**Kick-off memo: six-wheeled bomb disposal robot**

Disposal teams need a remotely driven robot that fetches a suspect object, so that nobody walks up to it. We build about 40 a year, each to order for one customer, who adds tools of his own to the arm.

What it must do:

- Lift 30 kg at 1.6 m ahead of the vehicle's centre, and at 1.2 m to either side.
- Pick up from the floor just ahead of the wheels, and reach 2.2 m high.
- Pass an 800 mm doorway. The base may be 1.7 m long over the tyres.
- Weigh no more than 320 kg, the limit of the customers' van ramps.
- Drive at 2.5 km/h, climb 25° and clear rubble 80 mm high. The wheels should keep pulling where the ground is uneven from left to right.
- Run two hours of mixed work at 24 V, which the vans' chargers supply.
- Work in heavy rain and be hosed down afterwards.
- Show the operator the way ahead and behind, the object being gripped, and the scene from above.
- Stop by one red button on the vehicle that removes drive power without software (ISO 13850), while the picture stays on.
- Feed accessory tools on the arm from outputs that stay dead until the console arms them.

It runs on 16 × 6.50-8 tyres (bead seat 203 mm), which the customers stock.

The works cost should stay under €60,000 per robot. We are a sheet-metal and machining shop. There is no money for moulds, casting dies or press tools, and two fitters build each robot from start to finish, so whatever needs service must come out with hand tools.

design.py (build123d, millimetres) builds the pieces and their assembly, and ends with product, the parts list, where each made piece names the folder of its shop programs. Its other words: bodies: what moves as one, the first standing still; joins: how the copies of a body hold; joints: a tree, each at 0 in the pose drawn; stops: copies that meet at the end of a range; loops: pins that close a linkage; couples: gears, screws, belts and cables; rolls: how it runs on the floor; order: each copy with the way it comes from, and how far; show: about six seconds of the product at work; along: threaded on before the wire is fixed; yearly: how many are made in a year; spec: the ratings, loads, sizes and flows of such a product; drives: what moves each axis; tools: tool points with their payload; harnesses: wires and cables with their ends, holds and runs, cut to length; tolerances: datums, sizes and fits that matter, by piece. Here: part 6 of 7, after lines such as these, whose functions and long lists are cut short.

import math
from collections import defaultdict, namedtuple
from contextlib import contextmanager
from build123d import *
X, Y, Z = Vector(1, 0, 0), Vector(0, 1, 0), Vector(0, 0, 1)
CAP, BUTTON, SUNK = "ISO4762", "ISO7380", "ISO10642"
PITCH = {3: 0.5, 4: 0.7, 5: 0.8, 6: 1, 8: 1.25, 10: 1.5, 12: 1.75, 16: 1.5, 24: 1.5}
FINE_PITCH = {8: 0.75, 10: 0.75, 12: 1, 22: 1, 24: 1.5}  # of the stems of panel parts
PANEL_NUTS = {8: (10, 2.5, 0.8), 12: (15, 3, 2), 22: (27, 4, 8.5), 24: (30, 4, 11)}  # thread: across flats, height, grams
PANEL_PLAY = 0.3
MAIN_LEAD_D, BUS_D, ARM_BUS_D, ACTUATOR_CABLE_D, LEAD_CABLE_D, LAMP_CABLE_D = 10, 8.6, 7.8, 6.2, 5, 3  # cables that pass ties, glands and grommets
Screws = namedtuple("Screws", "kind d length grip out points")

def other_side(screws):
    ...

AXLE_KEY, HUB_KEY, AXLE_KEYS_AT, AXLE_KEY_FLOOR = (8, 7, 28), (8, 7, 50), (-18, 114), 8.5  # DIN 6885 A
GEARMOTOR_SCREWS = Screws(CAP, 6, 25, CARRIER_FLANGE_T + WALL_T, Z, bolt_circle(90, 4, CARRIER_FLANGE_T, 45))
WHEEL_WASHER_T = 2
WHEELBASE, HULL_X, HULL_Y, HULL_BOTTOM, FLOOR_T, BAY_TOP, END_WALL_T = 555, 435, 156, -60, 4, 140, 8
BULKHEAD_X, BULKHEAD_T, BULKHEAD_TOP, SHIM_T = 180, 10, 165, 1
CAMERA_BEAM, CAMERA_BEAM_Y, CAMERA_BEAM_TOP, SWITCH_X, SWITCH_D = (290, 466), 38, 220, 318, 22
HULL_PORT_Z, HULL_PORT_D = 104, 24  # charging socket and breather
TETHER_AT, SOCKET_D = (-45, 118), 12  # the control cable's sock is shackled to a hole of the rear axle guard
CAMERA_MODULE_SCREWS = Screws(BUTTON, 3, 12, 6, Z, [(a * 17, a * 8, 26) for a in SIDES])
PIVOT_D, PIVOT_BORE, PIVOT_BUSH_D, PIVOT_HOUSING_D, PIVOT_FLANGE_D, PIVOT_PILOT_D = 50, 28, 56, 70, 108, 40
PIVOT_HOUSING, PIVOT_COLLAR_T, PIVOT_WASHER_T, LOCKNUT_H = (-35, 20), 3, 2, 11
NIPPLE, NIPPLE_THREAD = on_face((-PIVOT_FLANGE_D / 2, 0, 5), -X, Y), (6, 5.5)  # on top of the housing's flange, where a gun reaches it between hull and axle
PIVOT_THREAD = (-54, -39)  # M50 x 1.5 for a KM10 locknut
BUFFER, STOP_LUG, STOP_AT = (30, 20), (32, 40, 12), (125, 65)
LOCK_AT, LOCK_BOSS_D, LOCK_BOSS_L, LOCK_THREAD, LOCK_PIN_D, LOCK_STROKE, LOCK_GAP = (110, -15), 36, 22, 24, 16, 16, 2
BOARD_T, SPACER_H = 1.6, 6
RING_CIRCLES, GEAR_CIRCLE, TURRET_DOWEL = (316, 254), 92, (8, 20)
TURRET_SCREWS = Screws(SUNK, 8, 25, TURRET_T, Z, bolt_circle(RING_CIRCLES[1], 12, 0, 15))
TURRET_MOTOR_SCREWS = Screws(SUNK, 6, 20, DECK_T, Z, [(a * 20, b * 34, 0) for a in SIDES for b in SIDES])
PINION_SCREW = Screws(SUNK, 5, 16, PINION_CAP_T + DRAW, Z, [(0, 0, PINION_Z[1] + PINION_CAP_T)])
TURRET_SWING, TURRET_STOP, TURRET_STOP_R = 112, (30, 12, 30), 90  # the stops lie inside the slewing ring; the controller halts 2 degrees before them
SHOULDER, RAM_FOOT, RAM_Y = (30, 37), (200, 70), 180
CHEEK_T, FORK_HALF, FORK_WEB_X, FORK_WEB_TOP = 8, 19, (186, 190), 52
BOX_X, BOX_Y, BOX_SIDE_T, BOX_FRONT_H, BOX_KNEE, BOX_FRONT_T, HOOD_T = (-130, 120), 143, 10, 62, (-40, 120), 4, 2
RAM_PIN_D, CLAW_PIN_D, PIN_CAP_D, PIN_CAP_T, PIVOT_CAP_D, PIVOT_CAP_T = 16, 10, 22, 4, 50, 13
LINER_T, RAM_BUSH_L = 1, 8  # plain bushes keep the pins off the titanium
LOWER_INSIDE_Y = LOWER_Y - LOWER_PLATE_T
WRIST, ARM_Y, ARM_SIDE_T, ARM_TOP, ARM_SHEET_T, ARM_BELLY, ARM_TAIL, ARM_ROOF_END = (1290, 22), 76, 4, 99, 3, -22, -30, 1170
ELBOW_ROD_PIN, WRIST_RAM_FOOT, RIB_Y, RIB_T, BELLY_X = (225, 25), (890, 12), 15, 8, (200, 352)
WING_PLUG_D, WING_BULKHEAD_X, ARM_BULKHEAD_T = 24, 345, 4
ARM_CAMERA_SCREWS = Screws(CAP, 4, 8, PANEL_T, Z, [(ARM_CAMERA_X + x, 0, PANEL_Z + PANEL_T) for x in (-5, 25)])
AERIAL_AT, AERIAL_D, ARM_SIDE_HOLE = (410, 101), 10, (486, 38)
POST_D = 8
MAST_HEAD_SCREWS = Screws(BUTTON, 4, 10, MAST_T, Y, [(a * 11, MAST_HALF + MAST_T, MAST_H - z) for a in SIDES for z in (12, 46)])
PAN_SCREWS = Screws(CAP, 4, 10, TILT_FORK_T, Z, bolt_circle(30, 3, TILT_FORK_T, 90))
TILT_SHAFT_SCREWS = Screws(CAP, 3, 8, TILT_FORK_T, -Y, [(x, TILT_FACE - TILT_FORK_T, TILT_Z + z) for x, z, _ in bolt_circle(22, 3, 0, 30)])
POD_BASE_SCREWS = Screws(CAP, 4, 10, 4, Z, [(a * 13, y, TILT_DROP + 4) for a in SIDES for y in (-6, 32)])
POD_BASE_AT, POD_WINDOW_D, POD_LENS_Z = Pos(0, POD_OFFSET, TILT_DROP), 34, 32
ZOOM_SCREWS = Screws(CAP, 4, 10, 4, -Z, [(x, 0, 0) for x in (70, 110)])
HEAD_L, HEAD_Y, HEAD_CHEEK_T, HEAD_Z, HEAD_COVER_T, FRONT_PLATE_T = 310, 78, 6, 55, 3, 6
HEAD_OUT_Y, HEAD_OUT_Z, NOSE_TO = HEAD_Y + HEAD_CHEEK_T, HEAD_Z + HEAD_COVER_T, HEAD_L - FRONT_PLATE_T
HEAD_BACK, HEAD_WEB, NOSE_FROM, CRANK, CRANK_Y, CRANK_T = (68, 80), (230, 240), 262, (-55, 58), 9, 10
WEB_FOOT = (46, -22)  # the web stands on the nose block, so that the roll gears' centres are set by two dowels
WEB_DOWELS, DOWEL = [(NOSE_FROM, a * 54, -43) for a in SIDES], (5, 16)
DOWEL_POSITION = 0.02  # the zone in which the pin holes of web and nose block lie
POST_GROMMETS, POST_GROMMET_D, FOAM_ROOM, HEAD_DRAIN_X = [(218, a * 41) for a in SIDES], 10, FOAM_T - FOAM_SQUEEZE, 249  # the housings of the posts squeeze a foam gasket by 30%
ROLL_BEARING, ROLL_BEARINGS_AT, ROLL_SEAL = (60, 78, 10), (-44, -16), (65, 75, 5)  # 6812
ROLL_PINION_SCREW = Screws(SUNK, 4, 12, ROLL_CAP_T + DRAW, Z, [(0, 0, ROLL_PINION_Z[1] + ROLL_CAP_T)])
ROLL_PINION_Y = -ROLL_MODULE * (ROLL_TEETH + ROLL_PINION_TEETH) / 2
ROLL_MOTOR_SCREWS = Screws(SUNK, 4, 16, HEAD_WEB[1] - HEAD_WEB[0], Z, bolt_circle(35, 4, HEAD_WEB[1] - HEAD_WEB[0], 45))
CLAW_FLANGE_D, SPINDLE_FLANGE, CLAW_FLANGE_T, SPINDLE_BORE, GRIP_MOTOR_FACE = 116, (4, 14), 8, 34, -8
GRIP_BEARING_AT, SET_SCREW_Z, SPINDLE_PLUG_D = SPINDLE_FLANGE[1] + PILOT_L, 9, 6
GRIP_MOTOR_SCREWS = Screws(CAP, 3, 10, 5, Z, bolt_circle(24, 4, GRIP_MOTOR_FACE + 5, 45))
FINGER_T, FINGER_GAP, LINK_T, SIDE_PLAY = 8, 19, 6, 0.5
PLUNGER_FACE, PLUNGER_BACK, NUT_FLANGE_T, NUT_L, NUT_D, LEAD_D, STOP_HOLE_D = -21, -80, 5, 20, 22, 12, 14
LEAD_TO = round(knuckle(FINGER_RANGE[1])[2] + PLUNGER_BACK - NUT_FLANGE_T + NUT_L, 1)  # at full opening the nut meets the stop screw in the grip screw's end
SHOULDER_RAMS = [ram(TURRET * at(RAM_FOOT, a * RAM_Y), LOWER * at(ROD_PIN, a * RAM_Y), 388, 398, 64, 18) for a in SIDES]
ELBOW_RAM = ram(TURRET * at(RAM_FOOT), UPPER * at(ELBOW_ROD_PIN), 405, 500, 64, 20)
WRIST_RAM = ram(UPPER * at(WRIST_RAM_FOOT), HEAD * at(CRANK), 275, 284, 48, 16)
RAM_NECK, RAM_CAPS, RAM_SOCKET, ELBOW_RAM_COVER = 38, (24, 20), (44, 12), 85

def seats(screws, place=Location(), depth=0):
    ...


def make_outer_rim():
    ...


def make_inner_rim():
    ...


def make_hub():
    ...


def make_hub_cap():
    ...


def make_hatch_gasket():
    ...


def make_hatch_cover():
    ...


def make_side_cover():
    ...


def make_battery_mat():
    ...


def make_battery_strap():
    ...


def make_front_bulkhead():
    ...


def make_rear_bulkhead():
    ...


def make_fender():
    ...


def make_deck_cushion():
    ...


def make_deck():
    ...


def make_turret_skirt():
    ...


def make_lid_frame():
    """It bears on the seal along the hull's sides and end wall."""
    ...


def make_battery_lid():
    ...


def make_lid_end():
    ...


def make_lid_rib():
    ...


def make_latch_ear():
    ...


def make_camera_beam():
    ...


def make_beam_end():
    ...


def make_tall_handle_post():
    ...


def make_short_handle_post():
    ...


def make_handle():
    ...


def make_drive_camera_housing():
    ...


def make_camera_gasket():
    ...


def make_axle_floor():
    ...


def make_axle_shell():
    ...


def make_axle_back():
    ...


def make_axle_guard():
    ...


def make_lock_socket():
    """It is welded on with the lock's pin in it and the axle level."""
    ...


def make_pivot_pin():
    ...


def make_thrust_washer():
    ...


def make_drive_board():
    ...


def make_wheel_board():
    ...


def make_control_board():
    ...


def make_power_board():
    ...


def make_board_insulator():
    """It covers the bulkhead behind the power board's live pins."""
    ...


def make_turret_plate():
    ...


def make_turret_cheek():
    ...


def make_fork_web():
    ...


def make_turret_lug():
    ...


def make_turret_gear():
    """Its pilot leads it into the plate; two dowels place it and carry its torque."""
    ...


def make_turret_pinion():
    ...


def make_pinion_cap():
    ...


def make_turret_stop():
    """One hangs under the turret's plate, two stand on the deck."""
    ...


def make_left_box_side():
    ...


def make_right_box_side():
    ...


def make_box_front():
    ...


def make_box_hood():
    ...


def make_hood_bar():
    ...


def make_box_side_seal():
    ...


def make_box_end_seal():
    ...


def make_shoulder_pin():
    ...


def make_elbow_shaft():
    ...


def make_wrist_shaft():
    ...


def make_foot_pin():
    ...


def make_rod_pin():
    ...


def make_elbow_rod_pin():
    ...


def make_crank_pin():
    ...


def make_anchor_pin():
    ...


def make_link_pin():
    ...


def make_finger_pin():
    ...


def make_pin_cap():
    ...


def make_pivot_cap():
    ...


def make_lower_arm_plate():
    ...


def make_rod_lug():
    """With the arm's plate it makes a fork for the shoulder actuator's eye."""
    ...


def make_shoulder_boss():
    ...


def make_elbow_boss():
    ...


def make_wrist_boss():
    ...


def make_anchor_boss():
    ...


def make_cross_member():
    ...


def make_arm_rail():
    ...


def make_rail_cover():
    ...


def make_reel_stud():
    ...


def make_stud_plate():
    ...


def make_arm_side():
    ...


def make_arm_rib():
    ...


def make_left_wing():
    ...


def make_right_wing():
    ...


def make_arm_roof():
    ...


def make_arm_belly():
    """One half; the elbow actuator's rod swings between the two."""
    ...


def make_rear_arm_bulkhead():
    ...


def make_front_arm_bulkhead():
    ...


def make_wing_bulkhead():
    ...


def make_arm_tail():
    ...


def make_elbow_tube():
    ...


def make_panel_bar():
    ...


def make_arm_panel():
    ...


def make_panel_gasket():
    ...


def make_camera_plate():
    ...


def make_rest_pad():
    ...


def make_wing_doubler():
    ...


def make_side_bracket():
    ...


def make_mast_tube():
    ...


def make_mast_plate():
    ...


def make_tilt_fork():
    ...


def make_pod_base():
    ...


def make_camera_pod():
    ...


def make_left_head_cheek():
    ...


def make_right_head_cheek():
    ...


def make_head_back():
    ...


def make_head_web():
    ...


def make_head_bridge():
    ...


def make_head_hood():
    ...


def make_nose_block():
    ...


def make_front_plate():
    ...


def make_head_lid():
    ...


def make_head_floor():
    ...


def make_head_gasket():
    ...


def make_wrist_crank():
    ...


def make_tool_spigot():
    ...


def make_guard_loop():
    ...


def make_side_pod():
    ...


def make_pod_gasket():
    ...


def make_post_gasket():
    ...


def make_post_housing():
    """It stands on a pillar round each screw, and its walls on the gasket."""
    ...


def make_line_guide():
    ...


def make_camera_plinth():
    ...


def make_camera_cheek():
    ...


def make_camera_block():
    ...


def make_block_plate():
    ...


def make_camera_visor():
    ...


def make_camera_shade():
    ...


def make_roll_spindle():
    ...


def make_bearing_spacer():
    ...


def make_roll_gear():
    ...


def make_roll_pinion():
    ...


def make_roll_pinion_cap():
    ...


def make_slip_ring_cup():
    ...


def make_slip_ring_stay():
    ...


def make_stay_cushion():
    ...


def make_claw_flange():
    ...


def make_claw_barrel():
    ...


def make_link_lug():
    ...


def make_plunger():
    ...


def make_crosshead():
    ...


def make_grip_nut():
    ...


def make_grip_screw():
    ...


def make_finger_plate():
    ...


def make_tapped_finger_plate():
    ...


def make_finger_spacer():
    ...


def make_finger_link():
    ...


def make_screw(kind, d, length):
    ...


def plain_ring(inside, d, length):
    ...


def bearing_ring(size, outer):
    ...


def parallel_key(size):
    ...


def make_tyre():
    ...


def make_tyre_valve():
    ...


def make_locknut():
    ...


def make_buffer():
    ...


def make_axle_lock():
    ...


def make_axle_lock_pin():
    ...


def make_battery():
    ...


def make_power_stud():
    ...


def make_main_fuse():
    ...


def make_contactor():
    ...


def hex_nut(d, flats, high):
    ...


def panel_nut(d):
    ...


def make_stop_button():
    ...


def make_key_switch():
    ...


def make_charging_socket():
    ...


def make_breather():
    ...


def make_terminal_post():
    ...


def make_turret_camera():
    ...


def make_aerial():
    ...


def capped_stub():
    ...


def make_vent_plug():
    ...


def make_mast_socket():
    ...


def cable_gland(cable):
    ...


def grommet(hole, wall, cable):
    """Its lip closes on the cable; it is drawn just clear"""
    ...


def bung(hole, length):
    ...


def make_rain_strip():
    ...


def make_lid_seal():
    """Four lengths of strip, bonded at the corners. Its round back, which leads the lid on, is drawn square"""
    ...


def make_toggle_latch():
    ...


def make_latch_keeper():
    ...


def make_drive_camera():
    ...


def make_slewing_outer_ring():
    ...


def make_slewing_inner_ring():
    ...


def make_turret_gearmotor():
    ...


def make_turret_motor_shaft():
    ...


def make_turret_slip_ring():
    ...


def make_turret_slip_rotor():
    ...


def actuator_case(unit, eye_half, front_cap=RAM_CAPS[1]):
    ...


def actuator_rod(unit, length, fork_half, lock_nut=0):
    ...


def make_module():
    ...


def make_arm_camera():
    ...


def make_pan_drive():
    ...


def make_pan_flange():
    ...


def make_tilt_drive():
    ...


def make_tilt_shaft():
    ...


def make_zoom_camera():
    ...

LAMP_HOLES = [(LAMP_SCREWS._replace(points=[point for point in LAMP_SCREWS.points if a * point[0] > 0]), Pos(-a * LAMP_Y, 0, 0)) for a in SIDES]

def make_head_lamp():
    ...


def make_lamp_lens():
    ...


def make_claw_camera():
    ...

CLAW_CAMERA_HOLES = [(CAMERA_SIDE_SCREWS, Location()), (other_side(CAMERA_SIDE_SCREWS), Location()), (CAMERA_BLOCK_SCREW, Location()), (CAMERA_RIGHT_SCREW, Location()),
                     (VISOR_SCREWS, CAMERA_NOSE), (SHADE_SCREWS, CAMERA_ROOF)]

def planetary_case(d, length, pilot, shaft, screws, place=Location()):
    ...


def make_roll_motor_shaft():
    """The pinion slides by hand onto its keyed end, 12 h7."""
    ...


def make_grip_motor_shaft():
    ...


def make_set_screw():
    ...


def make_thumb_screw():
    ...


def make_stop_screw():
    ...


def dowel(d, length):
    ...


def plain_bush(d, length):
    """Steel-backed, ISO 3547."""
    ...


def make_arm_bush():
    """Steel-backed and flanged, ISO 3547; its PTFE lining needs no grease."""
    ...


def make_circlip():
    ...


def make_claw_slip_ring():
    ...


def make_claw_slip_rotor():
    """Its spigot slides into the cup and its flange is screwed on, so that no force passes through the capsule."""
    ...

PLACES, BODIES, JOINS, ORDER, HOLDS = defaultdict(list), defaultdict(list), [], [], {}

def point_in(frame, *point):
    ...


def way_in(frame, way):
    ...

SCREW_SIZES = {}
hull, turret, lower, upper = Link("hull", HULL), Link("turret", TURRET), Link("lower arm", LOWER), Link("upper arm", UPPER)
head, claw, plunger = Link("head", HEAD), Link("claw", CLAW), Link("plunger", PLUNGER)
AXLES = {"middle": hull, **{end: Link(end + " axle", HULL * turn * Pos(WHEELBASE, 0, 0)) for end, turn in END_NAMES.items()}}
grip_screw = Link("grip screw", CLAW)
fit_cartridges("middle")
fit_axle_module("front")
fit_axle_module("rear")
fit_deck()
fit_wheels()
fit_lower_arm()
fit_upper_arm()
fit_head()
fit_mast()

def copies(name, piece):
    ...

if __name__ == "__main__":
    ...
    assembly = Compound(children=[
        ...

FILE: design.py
        *copies("Buffer", make_buffer()),  # Buffer
        *copies("Vent plug", make_vent_plug()),  # Vent plug
        *copies("Axle lock pin", make_axle_lock_pin()),  # Axle lock pin
        *copies("Axle lock", make_axle_lock()),  # Axle lock
        *copies("Lock socket", make_lock_socket()),  # Lock socket
        *copies("Breather", make_breather()),  # Breather
        *copies("Panel nut M24", panel_nut(24)),  # Panel nut M24
        *copies("Axle shell", make_axle_shell()),  # Axle shell
        *copies("Axle floor", make_axle_floor()),  # Axle floor
        *copies("Axle back", make_axle_back()),  # Axle back
        *copies("Axle guard", make_axle_guard()),  # Axle guard
        *copies("Pivot pin", make_pivot_pin()),  # Pivot pin
        *copies("Thrust washer", make_thrust_washer()),  # Thrust washer
        *copies("Locknut", make_locknut()),  # Locknut
        *copies("Hatch cover", make_hatch_cover()),  # Hatch cover
        *copies("Hatch gasket", make_hatch_gasket()),  # Hatch gasket
        *copies("Board spacer", plain_ring(3.2, 6, SPACER_H)),  # Board spacer
        *copies("Drive board", make_drive_board()),  # Drive board
        *copies("Wheel board", make_wheel_board()),  # Wheel board
        *copies("Charging socket", make_charging_socket()),  # Charging socket
        *copies("Front bulkhead", make_front_bulkhead()),  # Front bulkhead
        *copies("Shim ring", plain_ring(5.3, 10, SHIM_T)),  # Shim ring
        *copies("Power board", make_power_board()),  # Power board
        *copies("Power stud", make_power_stud()),  # Power stud
        *copies("Board insulator", make_board_insulator()),  # Board insulator
        *copies("Control board", make_control_board()),  # Control board
        *copies("Rear bulkhead", make_rear_bulkhead()),  # Rear bulkhead
        *copies("Main fuse", make_main_fuse()),  # Main fuse
        *copies("Contactor", make_contactor()),  # Contactor
        *copies("Battery mat", make_battery_mat()),  # Battery mat
        *copies("Side cover", make_side_cover()),  # Side cover
        *copies("Battery", make_battery()),  # Battery
        *copies("Battery strap", make_battery_strap()),  # Battery strap
        *copies("Fender", make_fender()),  # Fender
        *copies("Deck", make_deck()),  # Deck
        *copies("Turret skirt", make_turret_skirt()),  # Turret skirt
        *copies("Turret stop", make_turret_stop()),  # Turret stop
        *copies("Turret motor shaft", make_turret_motor_shaft()),  # Turret motor shaft
        *copies("Turret gearmotor", make_turret_gearmotor()),  # Turret gearmotor
        *copies("Turret pinion", make_turret_pinion()),  # Turret pinion
        *copies("Pinion cap", make_pinion_cap()),  # Pinion cap
        *copies("Deck cushion", make_deck_cushion()),  # Deck cushion
        *copies("Turret dowel", dowel(*TURRET_DOWEL)),  # Turret dowel
        *copies("Pin cap", make_pin_cap()),  # Pin cap
        *copies("Slewing inner ring", make_slewing_inner_ring()),  # Slewing inner ring
        *copies("Slewing outer ring", make_slewing_outer_ring()),  # Slewing outer ring
        *copies("Battery lid", make_battery_lid()),  # Battery lid
        *copies("Lid end", make_lid_end()),  # Lid end
        *copies("Lid rib", make_lid_rib()),  # Lid rib
        *copies("Lid frame", make_lid_frame()),  # Lid frame
        *copies("Lid seal", make_lid_seal()),  # Lid seal
        *copies("Camera beam", make_camera_beam()),  # Camera beam
        *copies("Beam end", make_beam_end()),  # Beam end
        *copies("Tall handle post", make_tall_handle_post()),  # Tall handle post
        *copies("Short handle post", make_short_handle_post()),  # Short handle post
        *copies("Handle", make_handle()),  # Handle
        *copies("Latch ear", make_latch_ear()),  # Latch ear
        *copies("Latch keeper", make_latch_keeper()),  # Latch keeper
        *copies("Rain strip", make_rain_strip()),  # Rain strip
        *copies("Stop legend", plain_ring(SWITCH_D + PANEL_PLAY, 60, 1)),  # Stop legend
        *copies("Stop button", make_stop_button()),  # Stop button
        *copies("Panel nut M22", panel_nut(22)),  # Panel nut M22
        *copies("Drive camera housing", make_drive_camera_housing()),  # Drive camera housing
        *copies("Drive camera", make_drive_camera()),  # Drive camera
        *copies("Camera gasket", make_camera_gasket()),  # Camera gasket
        *copies("Toggle latch", make_toggle_latch()),  # Toggle latch
        *copies("Key switch", make_key_switch()),  # Key switch
        *copies("Hub key", parallel_key(HUB_KEY)),  # Hub key
        *copies("Hub", make_hub()),  # Hub
        *copies("Outer rim", make_outer_rim()),  # Outer rim
        *copies("Tyre valve", make_tyre_valve()),  # Tyre valve
        *copies("Tyre", make_tyre()),  # Tyre
        *copies("Inner rim", make_inner_rim()),  # Inner rim
        *copies("Wheel washer", plain_ring(10.5, 20, WHEEL_WASHER_T)),  # Wheel washer
        *copies("Hub cap", make_hub_cap()),  # Hub cap
        *copies("Turret plate", make_turret_plate()),  # Turret plate
        *copies("Turret lug", make_turret_lug()),  # Turret lug
        *copies("Turret cheek", make_turret_cheek()),  # Turret cheek
        *copies("Fork web", make_fork_web()),  # Fork web
        *copies("Ram bush", plain_bush(RAM_PIN_D, RAM_BUSH_L)),  # Ram bush
        *copies("Turret gear", make_turret_gear()),  # Turret gear
        *copies("Left box side", make_left_box_side()),  # Left box side
        *copies("Right box side", make_right_box_side()),  # Right box side
        *copies("Loom grommet", grommet(16, BOX_SIDE_T, ARM_BUS_D)),  # Loom grommet
        *copies("Turret slip ring", make_turret_slip_ring()),  # Turret slip ring
        *copies("Turret slip rotor", make_turret_slip_rotor()),  # Turret slip rotor
        *copies("Box front", make_box_front()),  # Box front
        *copies("Box end seal", make_box_end_seal()),  # Box end seal
        *copies("Box side seal", make_box_side_seal()),  # Box side seal
        *copies("Cable gland", cable_gland(ACTUATOR_CABLE_D)),  # Cable gland
        *copies("Bus gland", cable_gland(ARM_BUS_D)),  # Bus gland
        *copies("Turret camera", make_turret_camera()),  # Turret camera
        *copies("Box hood", make_box_hood()),  # Box hood
        *copies("Hood bar", make_hood_bar()),  # Hood bar
        *copies("Hood vent", capped_stub()),  # Hood vent
        *copies("Tether socket", capped_stub()),  # Tether socket
        *copies("Panel nut M12", panel_nut(12)),  # Panel nut M12
        *copies("Lower arm plate", make_lower_arm_plate()),  # Lower arm plate
        *copies("Shoulder boss", make_shoulder_boss()),  # Shoulder boss
        *copies("Elbow boss", make_elbow_boss()),  # Elbow boss
        *copies("Rod lug", make_rod_lug()),  # Rod lug
        *copies("Cross member", make_cross_member()),  # Cross member
        *copies("Arm bush", make_arm_bush()),  # Arm bush
        *copies("Arm rail", make_arm_rail()),  # Arm rail
        *copies("Rail cover", make_rail_cover()),  # Rail cover
        *copies("Reel stud", make_reel_stud()),  # Reel stud
        *copies("Stud plate", make_stud_plate()),  # Stud plate
        *copies("Shoulder pin", make_shoulder_pin()),  # Shoulder pin
        *copies("Pivot cap", make_pivot_cap()),  # Pivot cap
        *copies("Shoulder actuator rod", actuator_rod(SHOULDER_RAMS[0], 520, LOWER_INSIDE_Y - RAM_Y)),  # Shoulder actuator rod
        *copies("Shoulder actuator", actuator_case(SHOULDER_RAMS[0], FORK_HALF - SIDE_PLAY)),  # Shoulder actuator
        *copies("Foot pin", make_foot_pin()),  # Foot pin
        *copies("Rod pin", make_rod_pin()),  # Rod pin
        *copies("Arm roof", make_arm_roof()),  # Arm roof
        *copies("Arm rib", make_arm_rib()),  # Arm rib
        *copies("Arm side", make_arm_side()),  # Arm side
        *copies("Wrist boss", make_wrist_boss()),  # Wrist boss
        *copies("Anchor boss", make_anchor_boss()),  # Anchor boss
        *copies("Left wing", make_left_wing()),  # Left wing
        *copies("Right wing", make_right_wing()),  # Right wing
        *copies("Wing doubler", make_wing_doubler()),  # Wing doubler
        *copies("Elbow tube", make_elbow_tube()),  # Elbow tube
        *copies("Arm tail", make_arm_tail()),  # Arm tail
        *copies("Arm belly", make_arm_belly()),  # Arm belly
        *copies("Wing bulkhead", make_wing_bulkhead()),  # Wing bulkhead
        *copies("Rear arm bulkhead", make_rear_arm_bulkhead()),  # Rear arm bulkhead
        *copies("Front arm bulkhead", make_front_arm_bulkhead()),  # Front arm bulkhead
        *copies("Panel bar", make_panel_bar()),  # Panel bar
        *copies("Red post", make_terminal_post()),  # Red post
        *copies("Panel nut M8", panel_nut(8)),  # Panel nut M8
        *copies("Black post", make_terminal_post()),  # Black post
        *copies("Aerial", make_aerial()),  # Aerial
        *copies("Mast socket", make_mast_socket()),  # Mast socket
        *copies("Radio", make_module()),  # Radio
        *copies("Accessory module", make_module()),  # Accessory module
        *copies("Side bracket", make_side_bracket()),  # Side bracket
        *copies("Wrist actuator rod", actuator_rod(WRIST_RAM, 280, CRANK_Y)),  # Wrist actuator rod
        *copies("Wrist actuator", actuator_case(WRIST_RAM, 14 - SIDE_PLAY)),  # Wrist actuator
        *copies("Anchor pin", make_anchor_pin()),  # Anchor pin
        *copies("Elbow shaft", make_elbow_shaft()),  # Elbow shaft
        *copies("Elbow actuator rod", actuator_rod(ELBOW_RAM, 500, RIB_Y, lock_nut=24)),  # Elbow actuator rod
        *copies("Elbow actuator", actuator_case(ELBOW_RAM, FORK_HALF - SIDE_PLAY, ELBOW_RAM_COVER)),  # Elbow actuator
        *copies("Elbow rod pin", make_elbow_rod_pin()),  # Elbow rod pin
        *copies("Wing plug", bung(WING_PLUG_D, ARM_SHEET_T)),  # Wing plug
        *copies("Nose block", make_nose_block()),  # Nose block
        *copies("Roll bearing inner ring", bearing_ring(ROLL_BEARING, False)),  # Roll bearing inner ring
        *copies("Roll bearing outer ring", bearing_ring(ROLL_BEARING, True)),  # Roll bearing outer ring
        *copies("Bearing spacer", make_bearing_spacer()),  # Bearing spacer
        *copies("Front plate", make_front_plate()),  # Front plate
        *copies("Roll seal", plain_ring(*ROLL_SEAL)),  # Roll seal
        *copies("Roll spindle", make_roll_spindle()),  # Roll spindle
        *copies("Dowel", dowel(*DOWEL)),  # Dowel
        *copies("Grip motor shaft", make_grip_motor_shaft()),  # Grip motor shaft
        *copies("Grip gearmotor", planetary_case(32, 104, 16, 6, GRIP_MOTOR_SCREWS, Pos(0, 0, -GRIP_MOTOR_FACE))),  # Grip gearmotor
        *copies("Roll gear", make_roll_gear()),  # Roll gear
        *copies("Slip ring cup", make_slip_ring_cup()),  # Slip ring cup
        *copies("Claw slip ring", make_claw_slip_ring()),  # Claw slip ring
        *copies("Claw slip rotor", make_claw_slip_rotor()),  # Claw slip rotor
        *copies("Head web", make_head_web()),  # Head web
        *copies("Roll motor shaft", make_roll_motor_shaft()),  # Roll motor shaft

        *copies("Roll gearmotor", planetary_case(42, 112, 22, 15, ROLL_MOTOR_SCREWS)),  # Roll gearmotor
        *copies("Roll pinion", make_roll_pinion()),  # Roll pinion
        *copies("Roll pinion cap", make_roll_pinion_cap()),  # Roll pinion cap
        *copies("Head back", make_head_back()),  # Head back
        *copies("Wrist crank", make_wrist_crank()),  # Wrist crank
        *copies("Left head cheek", make_left_head_cheek()),  # Left head cheek
        *copies("Cheek grommet", grommet(POST_GROMMET_D, HEAD_CHEEK_T, 4)),  # Cheek grommet
        *copies("Post grommet", grommet(POST_GROMMET_D, HEAD_COVER_T, 4)),  # Post grommet
        *copies("Guard loop", make_guard_loop()),  # Guard loop
        *copies("Right head cheek", make_right_head_cheek()),  # Right head cheek
        *copies("Head bridge", make_head_bridge()),  # Head bridge
        *copies("Head floor", make_head_floor()),  # Head floor
        *copies("Head gasket", make_head_gasket()),  # Head gasket
        *copies("Slip ring stay", make_slip_ring_stay()),  # Slip ring stay
        *copies("Stay cushion", make_stay_cushion()),  # Stay cushion
        *copies("Side pod", make_side_pod()),  # Side pod
        *copies("Pod gasket", make_pod_gasket()),  # Pod gasket
        *copies("Claw barrel", make_claw_barrel()),  # Claw barrel
        *copies("Grip screw", make_grip_screw()),  # Grip screw
        *copies("Set screw", make_set_screw()),  # Set screw
        *copies("Spindle plug", bung(SPINDLE_PLUG_D, 6)),  # Spindle plug
        *copies("Grip bearing outer ring", bearing_ring((15, 35, 11), True)),  # Grip bearing outer ring
        *copies("Grip bearing inner ring", bearing_ring((15, 35, 11), False)),  # Grip bearing inner ring
        *copies("Circlip", make_circlip()),  # Circlip
        *copies("Claw flange", make_claw_flange()),  # Claw flange
        *copies("Link lug", make_link_lug()),  # Link lug
        *copies("Plunger", make_plunger()),  # Plunger
        *copies("Crosshead", make_crosshead()),  # Crosshead
        *copies("Grip nut", make_grip_nut()),  # Grip nut
        *copies("Stop screw", make_stop_screw()),  # Stop screw
        *copies("Crosshead plug", bung(STOP_HOLE_D, 5)),  # Crosshead plug
        *copies("Tapped finger plate", make_tapped_finger_plate()),  # Tapped finger plate
        *copies("Finger spacer", make_finger_spacer()),  # Finger spacer
        *copies("Finger plate", make_finger_plate()),  # Finger plate
        *copies("Finger bush", plain_bush(CLAW_PIN_D, FINGER_T)),  # Finger bush
        *copies("Finger pin", make_finger_pin()),  # Finger pin
        *copies("Finger link", make_finger_link()),  # Finger link
        *copies("Link bush", plain_bush(CLAW_PIN_D, LINK_T)),  # Link bush
        *copies("Link pin", make_link_pin()),  # Link pin
        *copies("Wrist shaft", make_wrist_shaft()),  # Wrist shaft
        *copies("Crank pin", make_crank_pin()),  # Crank pin
        *copies("Tool spigot", make_tool_spigot()),  # Tool spigot
        *copies("Head lid", make_head_lid()),  # Head lid
        *copies("Post housing", make_post_housing()),  # Post housing
        *copies("Post gasket", make_post_gasket()),  # Post gasket
        *copies("Lead grommet", grommet(12, HEAD_COVER_T, LEAD_CABLE_D)),  # Lead grommet
        *copies("Lamp grommet", grommet(12, HEAD_COVER_T, LAMP_CABLE_D)),  # Lamp grommet
        *copies("Camera plinth", make_camera_plinth()),  # Camera plinth
        *copies("Line guide", make_line_guide()),  # Line guide
        *copies("Claw camera", make_claw_camera()),  # Claw camera
        *copies("Camera cheek", make_camera_cheek()),  # Camera cheek
        *copies("Camera block", make_camera_block()),  # Camera block
        *copies("Block plate", make_block_plate()),  # Block plate
        *copies("Camera visor", make_camera_visor()),  # Camera visor
        *copies("Camera shade", make_camera_shade()),  # Camera shade
        *copies("Head hood", make_head_hood()),  # Head hood
        *copies("Lamp lens", make_lamp_lens()),  # Lamp lens
        *copies("Head lamp", make_head_lamp()),  # Head lamp
        *copies("Mast tube", make_mast_tube()),  # Mast tube
        *copies("Mast plate", make_mast_plate()),  # Mast plate
        *copies("Pan flange", make_pan_flange()),  # Pan flange
        *copies("Pan drive", make_pan_drive()),  # Pan drive
        *copies("Tilt fork", make_tilt_fork()),  # Tilt fork
        *copies("Tilt shaft", make_tilt_shaft()),  # Tilt shaft
        *copies("Tilt drive", make_tilt_drive()),  # Tilt drive
        *copies("Pod base", make_pod_base()),  # Pod base
        *copies("Zoom camera", make_zoom_camera()),  # Zoom camera
        *copies("Thumb screw", make_thumb_screw()),  # Thumb screw
        *copies("Camera pod", make_camera_pod()),  # Camera pod
        *copies("Pod window", plain_ring(0, POD_WINDOW_D, 2)),  # Pod window
        *copies("Insert", plain_ring(4, 5, -8)),  # Insert
        *copies("Arm panel", make_arm_panel()),  # Arm panel
        *copies("Panel gasket", make_panel_gasket()),  # Panel gasket
        *copies("Camera plate", make_camera_plate()),  # Camera plate
        *copies("Rest pad", make_rest_pad()),  # Rest pad
        *copies("Nut M4", hex_nut(4, 7, 3.2)),  # Nut M4
        *copies("Arm camera", make_arm_camera()),  # Arm camera
        *copies("Countersunk screw M4x12", make_screw(SUNK, 4, 12)),  # Countersunk screw M4x12
        *copies("Countersunk screw M4x16", make_screw(SUNK, 4, 16)),  # Countersunk screw M4x16
        *copies("Countersunk screw M4x20", make_screw(SUNK, 4, 20)),  # Countersunk screw M4x20
        *copies("Countersunk screw M4x35", make_screw(SUNK, 4, 35)),  # Countersunk screw M4x35
        *copies("Countersunk screw M5x12", make_screw(SUNK, 5, 12)),  # Countersunk screw M5x12
        *copies("Countersunk screw M5x16", make_screw(SUNK, 5, 16)),  # Countersunk screw M5x16
        *copies("Countersunk screw M5x25", make_screw(SUNK, 5, 25)),  # Countersunk screw M5x25
        *copies("Countersunk screw M6x16", make_screw(SUNK, 6, 16)),  # Countersunk screw M6x16
        *copies("Countersunk screw M6x20", make_screw(SUNK, 6, 20)),  # Countersunk screw M6x20
        *copies("Countersunk screw M8x25", make_screw(SUNK, 8, 25)),  # Countersunk screw M8x25
        *copies("Cap screw M3x6", make_screw(CAP, 3, 6)),  # Cap screw M3x6
        *copies("Cap screw M3x8", make_screw(CAP, 3, 8)),  # Cap screw M3x8
        *copies("Cap screw M3x10", make_screw(CAP, 3, 10)),  # Cap screw M3x10
        *copies("Cap screw M3x12", make_screw(CAP, 3, 12)),  # Cap screw M3x12
        *copies("Cap screw M4x8", make_screw(CAP, 4, 8)),  # Cap screw M4x8
        *copies("Cap screw M4x10", make_screw(CAP, 4, 10)),  # Cap screw M4x10
        *copies("Cap screw M4x30", make_screw(CAP, 4, 30)),  # Cap screw M4x30
        *copies("Cap screw M4x50", make_screw(CAP, 4, 50)),  # Cap screw M4x50
        *copies("Cap screw M5x25", make_screw(CAP, 5, 25)),  # Cap screw M5x25
        *copies("Cap screw M5x45", make_screw(CAP, 5, 45)),  # Cap screw M5x45
        *copies("Cap screw M6x12", make_screw(CAP, 6, 12)),  # Cap screw M6x12
        *copies("Cap screw M6x16", make_screw(CAP, 6, 16)),  # Cap screw M6x16
        *copies("Cap screw M6x20", make_screw(CAP, 6, 20)),  # Cap screw M6x20
        *copies("Cap screw M6x25", make_screw(CAP, 6, 25)),  # Cap screw M6x25
        *copies("Cap screw M6x45", make_screw(CAP, 6, 45)),  # Cap screw M6x45
        *copies("Cap screw M6x70", make_screw(CAP, 6, 70)),  # Cap screw M6x70
        *copies("Cap screw M8x20", make_screw(CAP, 8, 20)),  # Cap screw M8x20
        *copies("Cap screw M8x45", make_screw(CAP, 8, 45)),  # Cap screw M8x45
        *copies("Cap screw M8x70", make_screw(CAP, 8, 70)),  # Cap screw M8x70
        *copies("Cap screw M10x20", make_screw(CAP, 10, 20)),  # Cap screw M10x20
        *copies("Cap screw M10x25", make_screw(CAP, 10, 25)),  # Cap screw M10x25
        *copies("Button screw M3x6", make_screw(BUTTON, 3, 6)),  # Button screw M3x6
        *copies("Button screw M3x8", make_screw(BUTTON, 3, 8)),  # Button screw M3x8
        *copies("Button screw M3x12", make_screw(BUTTON, 3, 12)),  # Button screw M3x12
        *copies("Button screw M3x30", make_screw(BUTTON, 3, 30)),  # Button screw M3x30
        *copies("Button screw M4x6", make_screw(BUTTON, 4, 6)),  # Button screw M4x6
        *copies("Button screw M4x8", make_screw(BUTTON, 4, 8)),  # Button screw M4x8
        *copies("Button screw M4x10", make_screw(BUTTON, 4, 10)),  # Button screw M4x10
        *copies("Button screw M4x12", make_screw(BUTTON, 4, 12)),  # Button screw M4x12
        *copies("Button screw M4x14", make_screw(BUTTON, 4, 14)),  # Button screw M4x14
        *copies("Button screw M4x20", make_screw(BUTTON, 4, 20)),  # Button screw M4x20
        *copies("Button screw M4x35", make_screw(BUTTON, 4, 35)),  # Button screw M4x35
        *copies("Button screw M5x8", make_screw(BUTTON, 5, 8)),  # Button screw M5x8
        *copies("Button screw M5x12", make_screw(BUTTON, 5, 12)),  # Button screw M5x12
        *copies("Button screw M5x16", make_screw(BUTTON, 5, 16)),  # Button screw M5x16
    ])


# ======== The product

TITANIUM, ALUMINIUM, SHEET_ALUMINIUM, STAINLESS, ALLOY_STEEL = "titanium grade 2", "aluminium 6061-T6", "aluminium 5052-H32", "stainless steel 303", "alloy steel 42CrMo4"
BLACK, DARK, GREY, BRIGHT, WHITE = "#17181a paint", "#2b2d30 paint", "#5d6062 paint", "aluminium", "white paint"
MADE = [
    (TITANIUM, DARK, "Hull side, Hull floor, End wall, Deck beam, Fender rail, Battery frame, Battery strap, Fender, Bay coaming, Coaming web, Battery lid, Lid end, Lid rib, Lid frame, Latch ear, Camera beam, Beam end, "
                     "Tall handle post, Short handle post, Handle, Axle shell, Axle floor, Axle back, Axle guard, Stop lug, Lock boss, Lock socket"),
    (TITANIUM, BLACK, "Deck, Turret skirt, Turret stop, Turret plate, Turret cheek, Fork web, Turret lug, Lower arm plate, Shoulder boss, Elbow boss, Rod lug, Cross member, Arm side, Arm rib, Left wing, Right wing, Arm roof, "
                      "Wing doubler, Arm belly, Arm tail, Elbow tube, Panel bar, Wrist boss, Anchor boss, Left head cheek, Right head cheek, Guard loop, Wrist crank, "
                      "Rear arm bulkhead, Front arm bulkhead, Wing bulkhead"),
    (TITANIUM, "stainless steel", "Finger plate, Tapped finger plate, Finger link"),
    (ALUMINIUM, BLACK, "Left box side, Right box side, Box front, Arm rail, Side bracket, Mast tube, Mast plate, Pod base, Head back, Head bridge, Front plate, Head lid, Head floor, Camera plinth, Camera cheek, Camera block, Roll spindle"),
    (ALUMINIUM, DARK, "Hatch cover, Bearing carrier, Pivot housing"),
    (ALUMINIUM, GREY, "Claw barrel, Link lug"),
    (ALUMINIUM, BRIGHT, "Hub, Hub cap, Front bulkhead, Rear bulkhead, Drive camera housing, Head web, Nose block, Bearing spacer, Bearing sleeve, Slip ring cup, Claw flange, Plunger, Crosshead, Pivot cap, "
                        "Hood bar, Stud plate, Rest pad"),
    (SHEET_ALUMINIUM, "chrome", "Outer rim, Inner rim"),
    (SHEET_ALUMINIUM, BLACK, "Box hood, Rail cover, Camera plate, Tilt fork"),
    (SHEET_ALUMINIUM, DARK, "Arm panel, Head hood, Side cover"),
    (SHEET_ALUMINIUM, BRIGHT, "Slip ring stay, Block plate"),
    (SHEET_ALUMINIUM, WHITE, "Camera visor, Camera shade"),
    ("stainless steel 420", "stainless steel", "Shoulder pin, Elbow shaft, Wrist shaft, Foot pin, Rod pin, Elbow rod pin, Crank pin, Anchor pin"),  # hardened and ground
    (STAINLESS, "stainless steel", "Pivot pin, Link pin, Finger pin, Reel stud, Tool spigot, Grip screw, Finger spacer, Roll pinion cap"),
    ("stainless steel 304", "stainless steel", "Thrust washer, Pinion cap"),
    (ALLOY_STEEL, "blackened steel", "Stub axle, Turret gear, Turret pinion, Roll gear, Roll pinion"),
    ("phosphor bronze", "bronze", "Pivot bush, Grip nut"),
    ("brass C360", "brass", "Pin cap"),
    ("acetal (POM)", "white plastic", "Line guide"),
    ("PC", "black plastic", "Board insulator"),  # flame-retardant sheet
    ("PA12", "#1f2023 plastic", "Camera pod, Side pod, Post housing"),
    ("rubber EPDM", "black rubber", "Hatch gasket, Battery mat, Deck cushion, Stay cushion"),
    ("foam", "black rubber", "Box side seal, Box end seal, Panel gasket, Head gasket, Camera gasket, Post gasket, Pod gasket"),  # closed-cell EPDM
    ("FR4", "green", "Wheel board, Drive board, Control board, Power board"),
]
PLANNED_THREADS = {
    "Pivot pin": [{"male": True, "d": PIVOT_D, "pitch": 1.5, "from": [0, 0, PIVOT_THREAD[0]], "to": [0, 0, PIVOT_THREAD[1]]}],
    "Grip screw": [{"male": True, "d": LEAD_D, "pitch": PITCH[LEAD_D], "from": [0, 0, LEAD_TO], "to": [0, 0, GRIP_BEARING_AT + 19]}],
    "Grip nut": [{"male": False, "d": LEAD_D, "pitch": PITCH[LEAD_D], "from": [0, 0, PLUNGER_BACK - NUT_FLANGE_T], "to": [0, 0, PLUNGER_BACK - NUT_FLANGE_T + NUT_L]}],
}


def bought(name, finish, grams, *holes, material="steel", **more):
    """A bought part; holes are the sets of screws that go into it, each with its place if it has one."""
    threads = [{"male": False, "d": screws.d, "pitch": PITCH[screws.d], "from": list(seat.origin), "to": list(seat.origin - seat.z_dir * (screws.length - screws.grip + 2))}
               for screws, place in [(h, Location()) if isinstance(h, Screws) else h for h in holes] for seat in seats(screws, place, screws.grip)]
    return {"bought": name, "finish": finish, "material": material, "grams": grams, **({"threads": threads} if threads else {}), **more}


def axial_thread(male, d, pitch, z0, z1):
    return [{"male": male, "d": d, "pitch": pitch, "from": [0, 0, z0], "to": [0, 0, z1]}]


def stem(d, length):
    return axial_thread(True, d, FINE_PITCH[d], 0, -length)


WHEEL_UNIT = "flat brushless geared DC motor 24 V 350 W, cycloidal 70:1, hollow output, with spring brake, Hall sensors and thermistor"
TURRET_UNIT = "geared DC motor 24 V 150 W 500:1, self-locking worm, with a slip clutch set to 150 N m and a multi-turn absolute angle sensor on its output, 0.5 to 4.5 V over two turns"
SHOULDER_UNIT = "linear actuator 24 V 6 kN, 200 stroke, self-locking, with bushed eyes, potentiometer and end switches"
ELBOW_UNIT = "linear actuator 24 V 12 kN, 340 stroke, with load brake, bushed eyes, potentiometer and end switches"
WRIST_UNIT = "linear actuator 24 V 6 kN, 135 stroke, self-locking, with bushed eyes, potentiometer and end switches"
ROLL_UNIT = "geared DC motor 42 mm 24 V 60 W 156:1 with brake, encoder and a keyed shaft with a tapped end"
GRIP_UNIT = "geared DC motor 32 mm 24 V 90 W 103:1, 6 N m, with encoder"
PAN_UNIT = "pan servo gearmotor 24 V 5 W, CAN, self-locking worm, with absolute encoder and 10-way feed-through"
TILT_UNIT = "tilt servo gearmotor 24 V 5 W, CAN, self-locking worm, with absolute encoder and leads through its hollow shaft"
AXLE_LOCK = "spring index plunger M24 x 1.5, pin 16, with rest position and a reed switch that closes when the pin is home"
SLEWING_RING, LAMP = "four-point slewing ring bearing 230 x 340 x 47, sealed", "LED lamp 24 V 5 W"
TURRET_SLIP_RING, CLAW_SLIP_RING = "capsule slip ring 44 mm, 6 x 10 A and 8 x 5 A, gold on gold", "capsule slip ring 22 mm with flanged rotor, 2 x 10 A and 4 x 2 A"
SILVER, STEEL = "#c4c7ca paint", "stainless steel"
BOUGHT = {
    "Tyre": bought("knobbed pneumatic tyre 16 x 6.50-8 with inner tube", "#323336 rubber", 3900, material="rubber"),
    "Tyre valve": bought("angled tyre valve TR87", "black rubber", 14, material="rubber"),
    "Wheel gearmotor": bought(WHEEL_UNIT, GREY, 5600, GEARMOTOR_SCREWS),
    "Wheel gear output": bought(WHEEL_UNIT, STEEL, 250),
    "Wheel bearing inner ring": bought("ball bearing 6206-2RS", STEEL, 70),
    "Wheel bearing outer ring": bought("ball bearing 6206-2RS", STEEL, 130),
    "Wheel seal": bought("shaft seal DIN 3760 30 x 52 x 7 NBR", "black rubber", 18, material="rubber NBR"),
    "Axle key": bought("parallel key DIN 6885 A 8 x 7 x 28", STEEL, 12),
    "Hub key": bought("parallel key DIN 6885 A 8 x 7 x 50", STEEL, 21),
    "Locknut": bought("self-locking slotted nut KM10, M50 x 1.5", STEEL, 140, threads=axial_thread(False, PIVOT_D, 1.5, 0, LOCKNUT_H)),
    "Pivot seal": bought("V-ring seal V-65A, NBR", "black rubber", 7, material="rubber NBR"),
    "Grease nipple": bought("grease nipple DIN 71412 B, 45 degrees, M6 x 1, for lithium grease NLGI 2", STEEL, 8, threads=axial_thread(True, NIPPLE_THREAD[0], 1, 0, -NIPPLE_THREAD[1])),
    "Buffer": bought("rubber buffer 30 x 20, 70 Shore A, with M8 stud", "black rubber", 35, material="rubber", threads=axial_thread(True, 8, 1.25, 0, -STOP_LUG[2])),
    "Axle lock": bought(AXLE_LOCK, STEEL, 130, threads=stem(LOCK_THREAD, -LOCK_BOSS_L)),
    "Axle lock pin": bought(AXLE_LOCK, STEEL, 90),
    "Wheel washer": {"bought": "ISO7089 M10", "finish": STEEL},
    "Shim ring": bought("laminated shim washer 5.3 x 10 x 1, peeled to fit", STEEL, 0.4),
    "Battery": bought("sealed lead-acid battery 12 V 55 Ah", "#3a3d42 plastic", 17500, material="ABS"),
    "Power stud": bought("press-fit power terminal 13 x 13 with M6 stud and flange nut, 25 pins, 250 A, tinned brass", STEEL, 14, material="brass"),
    "Main fuse": bought("slow bolt-down fuse 150 A 32 V in its holder", "black plastic", 90, material="PA6"),
    "Contactor": bought("sealed DC contactor 150 A, coil 24 V 3 W", "black plastic", 420, material="PA6"),
    "Charging socket": bought("panel socket 24 V 15 A with cap", "black plastic", 40, material="PA6", threads=stem(HULL_PORT_D, 22)),
    "Tether socket": bought("panel socket M12 4-way for the control cable, with cap", STEEL, 25, threads=stem(SOCKET_D, 10)),
    "Mast socket": bought("panel socket M12 12-way with flying leads", STEEL, 25, threads=stem(SOCKET_D, 10)),
    "Breather": bought("breather vent M24 x 1.5", "black plastic", 8, material="PA6", threads=stem(HULL_PORT_D, 14)),
    "Hood vent": bought("hooded breather M12 x 1", STEEL, 25, threads=stem(SOCKET_D, 10)),
    "Vent plug": bought("membrane vent plug M12 x 1", "black plastic", 2, material="PA6", threads=stem(SOCKET_D, 8)),
    "Stop button": bought("emergency stop button 22 mm, 24 V 3 A, two normally closed contacts", "#d3261c plastic", 45, material="PA6", threads=stem(SWITCH_D, 12)),
    "Stop legend": bought("emergency stop legend plate 60 mm", "#e8b81e plastic", 4, material="ABS"),
    "Key switch": bought("key switch 22 mm, off, on and armed, two poles of 24 V 5 A", STEEL, 50, threads=stem(SWITCH_D, 12)),
    "Rain strip": bought("self-adhesive closed-cell EPDM foam strip 6 x 5, 256 long", "black rubber", 2, material="foam"),
    "Lid seal": bought("self-adhesive closed-cell EPDM foam strip, D section 5 x 5, 1120 long", "black rubber", 5, material="foam"),
    "Drain plug": bought("one-way breather drain M12 x 1", STEEL, 9, threads=stem(SOCKET_D, FLOOR_T)),
    "Toggle latch": bought("toggle latch 110 mm", STEEL, 85),
    "Latch keeper": bought("keeper for toggle latch", STEEL, 20),
    "Drive camera": bought("driving camera 24 V 3 W with two LEDs and a sealing face", "black plastic", 50, CAMERA_MODULE_SCREWS, material="aluminium"),
    "Turret camera": bought("sealed camera 38 mm 24 V 1 W, stem M16 x 1.5", STEEL, 70, threads=axial_thread(True, 16, 1.5, 0, -34)),
    "Arm camera": bought("bullet camera 50 mm with LED lamp, 24 V 4 W", "#cfc8b8 paint", 260, ARM_CAMERA_SCREWS, material="aluminium"),
    "Zoom camera": bought("zoom camera block 24 V 4 W with serial control and microphone", "black plastic", 240, ZOOM_SCREWS, material="aluminium"),
    "Claw camera": bought("sealed zoom camera 24 V 4 W with serial control", "#3d424b paint", 750, *CLAW_CAMERA_HOLES, material="aluminium"),
    "Head lamp": bought(LAMP, BLACK, 150, *LAMP_HOLES, material="aluminium"),
    "Lamp lens": bought(LAMP, "chrome", 8, material="glass"),
    "Radio": bought("radio and isolated two-wire cable modem for commands, balanced video and sound, 24 V 6 W", GREY, 70, material="aluminium"),
    "Aerial": bought("stub aerial 2.4 GHz with coax lead", "black plastic", 25, material="ABS", threads=stem(AERIAL_D, 10)),
    "Accessory module": bought("isolated accessory output module 24 V 7 W, pulses of 2 A, CAN, with an interlock input whose relay shorts the outputs while it is dead", GREY, 60, material="aluminium"),
    "Red post": bought("insulated terminal post 4 mm with flying lead, red", "#d9382b plastic", 9, material="PA6", threads=stem(POST_D, 9)),
    "Black post": bought("insulated terminal post 4 mm with flying lead, black", "black plastic", 9, material="PA6", threads=stem(POST_D, 9)),
    "Slewing outer ring": bought(SLEWING_RING, STEEL, 7000),
    "Slewing inner ring": bought(SLEWING_RING, STEEL, 6400, TURRET_SCREWS),
    "Turret gearmotor": bought(TURRET_UNIT, GREY, 3600, TURRET_MOTOR_SCREWS),
    "Turret motor shaft": bought(TURRET_UNIT, STEEL, 300, PINION_SCREW),
    "Turret slip ring": bought(TURRET_SLIP_RING, "black plastic", 160, material="aluminium"),
    "Turret slip rotor": bought(TURRET_SLIP_RING, BRIGHT, 110, material="aluminium"),
    "Claw slip ring": bought(CLAW_SLIP_RING, "black plastic", 18, material="PA6"),
    "Claw slip rotor": bought(CLAW_SLIP_RING, BRIGHT, 10, material="aluminium"),
    "Shoulder actuator": bought(SHOULDER_UNIT, SILVER, 4200, material="aluminium"),
    "Shoulder actuator rod": bought(SHOULDER_UNIT, "chrome", 800),
    "Elbow actuator": bought(ELBOW_UNIT, SILVER, 4400, material="aluminium"),
    "Elbow actuator rod": bought(ELBOW_UNIT, "chrome", 700),
    "Wrist actuator": bought(WRIST_UNIT, SILVER, 1900, material="aluminium"),
    "Wrist actuator rod": bought(WRIST_UNIT, "chrome", 350),
    "Roll gearmotor": bought(ROLL_UNIT, GREY, 780, ROLL_MOTOR_SCREWS),
    "Roll motor shaft": bought(ROLL_UNIT, STEEL, 40, ROLL_PINION_SCREW),
    "Grip gearmotor": bought(GRIP_UNIT, GREY, 430, (GRIP_MOTOR_SCREWS, Pos(0, 0, -GRIP_MOTOR_FACE))),
    "Grip motor shaft": bought(GRIP_UNIT, STEEL, 9),
    "Pan drive": bought(PAN_UNIT, BLACK, 240, MAST_HEAD_SCREWS, other_side(MAST_HEAD_SCREWS), material="aluminium"),
    "Pan flange": bought(PAN_UNIT, BRIGHT, 40, PAN_SCREWS, material="aluminium"),
    "Tilt drive": bought(TILT_UNIT, BLACK, 240, POD_BASE_SCREWS, material="aluminium"),
    "Tilt shaft": bought(TILT_UNIT, BRIGHT, 35, TILT_SHAFT_SCREWS, material="aluminium"),
    "Pod window": bought("glass disc 34 x 2", "clear", 4.5, material="glass"),
    "Roll bearing inner ring": bought("ball bearing 6812-2RS", STEEL, 40),
    "Roll bearing outer ring": bought("ball bearing 6812-2RS", STEEL, 65),
    "Roll seal": bought("shaft seal 65 x 75 x 5 NBR", "black rubber", 10, material="rubber NBR"),
    "Grip bearing inner ring": bought("four-point ball bearing QJ202", STEEL, 20),
    "Grip bearing outer ring": bought("four-point ball bearing QJ202", STEEL, 40),
    "Circlip": bought("circlip DIN 471 15 x 1", "blackened steel", 1, material="spring steel", flexible=True),
    "Dowel": {"bought": "ISO2338 5x16"},
    "Turret dowel": {"bought": "ISO2338 8x20"},
    "Nut M4": {"bought": "ISO4032 M4"},
    "Thumb screw": bought("knurled thumb screw DIN 464 M4 x 10", STEEL, 8, threads=axial_thread(True, ZOOM_SCREWS.d, PITCH[ZOOM_SCREWS.d], 0, -ZOOM_SCREWS.length)),
    "Stop screw": bought("flanged button screw ISO 7380-2 M6 x 12", STEEL, 4, threads=axial_thread(True, 6, PITCH[6], 0, -12)),
    "Arm bush": bought("flanged plain bush ISO 3547, steel and PTFE, 20 x 23 x 16.5", "bronze", 16),
    "Ram bush": bought("plain bush ISO 3547, steel and PTFE, 16 x 18 x 8", "bronze", 3.3),
    "Finger bush": bought("plain bush ISO 3547, steel and PTFE, 10 x 12 x 8", "bronze", 2.1),
    "Link bush": bought("plain bush ISO 3547, steel and PTFE, 10 x 12 x 6", "bronze", 1.6),
    "Set screw": {"bought": "ISO4026 M5x6"},
    "Insert": {"bought": "INSERT M4x8"},
    "Board spacer": bought("spacer 3.2 x 6 x 6", "white plastic", 0.2, material="PA6"),
    **{name: bought(f"cable gland M16 x 1.5 for {span}, nickel-plated brass", STEEL, 22, material="brass", threads=axial_thread(True, 16, 1.5, 0, -8))
       for name, span in (("Cable gland", "4 to 7 mm"), ("Bus gland", "6 to 10 mm"))},
    "Loom grommet": bought("sealing grommet 16 mm, IP67", "black rubber", 2, material="rubber"),
    "Lead grommet": bought("sealing grommet 12 mm, IP67", "black rubber", 1, material="rubber"),
    "Lamp grommet": bought("sealing grommet 12 mm for thin cable, IP67", "black rubber", 1, material="rubber"),
    **{name: bought(f"sealing grommet 10 mm for two wires and a wall of {wall}, IP67", "black rubber", 1, material="rubber") for name, wall in (("Cheek grommet", HEAD_CHEEK_T), ("Post grommet", HEAD_COVER_T))},
    "Wing plug": bought("blanking plug 24 mm", "black rubber", 2.5, material="rubber"),
    "Crosshead plug": bought("blanking plug 14 mm", "#9a9c9e rubber", 1.2, material="rubber"),
    "Spindle plug": bought("blanking plug 6 mm", "black rubber", 0.3, material="rubber"),
    "Tie mount": bought("bonded cable tie mount 19 x 19", "black plastic", 1, material="PA6"),
    **{f"Panel nut M{d}": bought(f"thin panel nut M{d} x {FINE_PITCH[d]}", STEEL, grams, material="brass", threads=axial_thread(False, d, FINE_PITCH[d], 0, -high)) for d, (_, high, grams) in PANEL_NUTS.items()},
    **{name: {"bought": f"{kind} M{d}x{length}", "finish": STEEL} for name, (kind, d, length) in SCREW_SIZES.items()},
}


def joint(name, on, moves, frame, axis, span=None, kind="hinge", **more):
    return {"name": name, "type": kind, "on": on, "moves": moves, "at": point_in(frame, 0, 0, 0), "axis": way_in(frame, axis), **({"range": [round(v, 2) for v in span]} if span else {}), **more}


def loop(a, b, frame):
    return {"between": [a, b], "at": point_in(frame, 0, 0, 0), "axis": way_in(frame, Y)}


def drive(name, case, output, rated, peak, speed, copy=1):
    return {"joint": name, "by": [f"{case}-{copy}", f"{output}-{copy}"], "rated": rated, "peak": peak, "speed": speed, "brake": True}


def web_pin_holes(register, inward):
    """They are placed from the face where web and nose block meet, and from the bore that carries the piece's gear."""
    return {"general": "ISO 2768-mK", "datums": [[NOSE_FROM, HEAD_Y - 10, WEB_FOOT[1] - 10], register],
            "features": [{"at": point_in(Pos(inward * DOWEL[1] / 4), *point), "size": "H7", "position": DOWEL_POSITION} for point in WEB_DOWELS]}


TOLERANCES = {"Nose block": web_pin_holes([NOSE_TO - ROLL_BEARING[2], 0, ROLL_BEARING[1] / 2], X), "Head web": web_pin_holes([sum(HEAD_WEB) / 2, -ROLL_PINION_Y, 0], -X)}
TURRET_RANGE, LEAN_RANGE, INCLUDED_RANGE, DROOP_RANGE, PAN_RANGE, TILT_RANGE = (-TURRET_SWING, TURRET_SWING), (22, 85), (25, 110), (-20, 90), (-170, 170), (-30, 80)
# The elbow actuator stands on the turret, so its end switches, at 555 and 895 between the eyes, bound shoulder and elbow together: the upper arm dips about 22 degrees at most.
RAMS = [("left actuator", SHOULDER_RAMS[0], "turret", "lower arm"), ("right actuator", SHOULDER_RAMS[1], "turret", "lower arm"),
        ("elbow actuator", ELBOW_RAM, "turret", "upper arm"), ("wrist actuator", WRIST_RAM, "upper arm", "head")]

product = {
    "name": "Six-wheeled bomb disposal robot",
    "yearly": 40,
    "pieces": {**{name: {"folder": name.lower().replace(" ", "_"), "material": material, "finish": finish, **({"threads": PLANNED_THREADS[name]} if name in PLANNED_THREADS else {})}
                  for material, finish, names in MADE for name in names.split(", ")}, **BOUGHT},
    "bodies": dict(BODIES),
    "joins": JOINS,
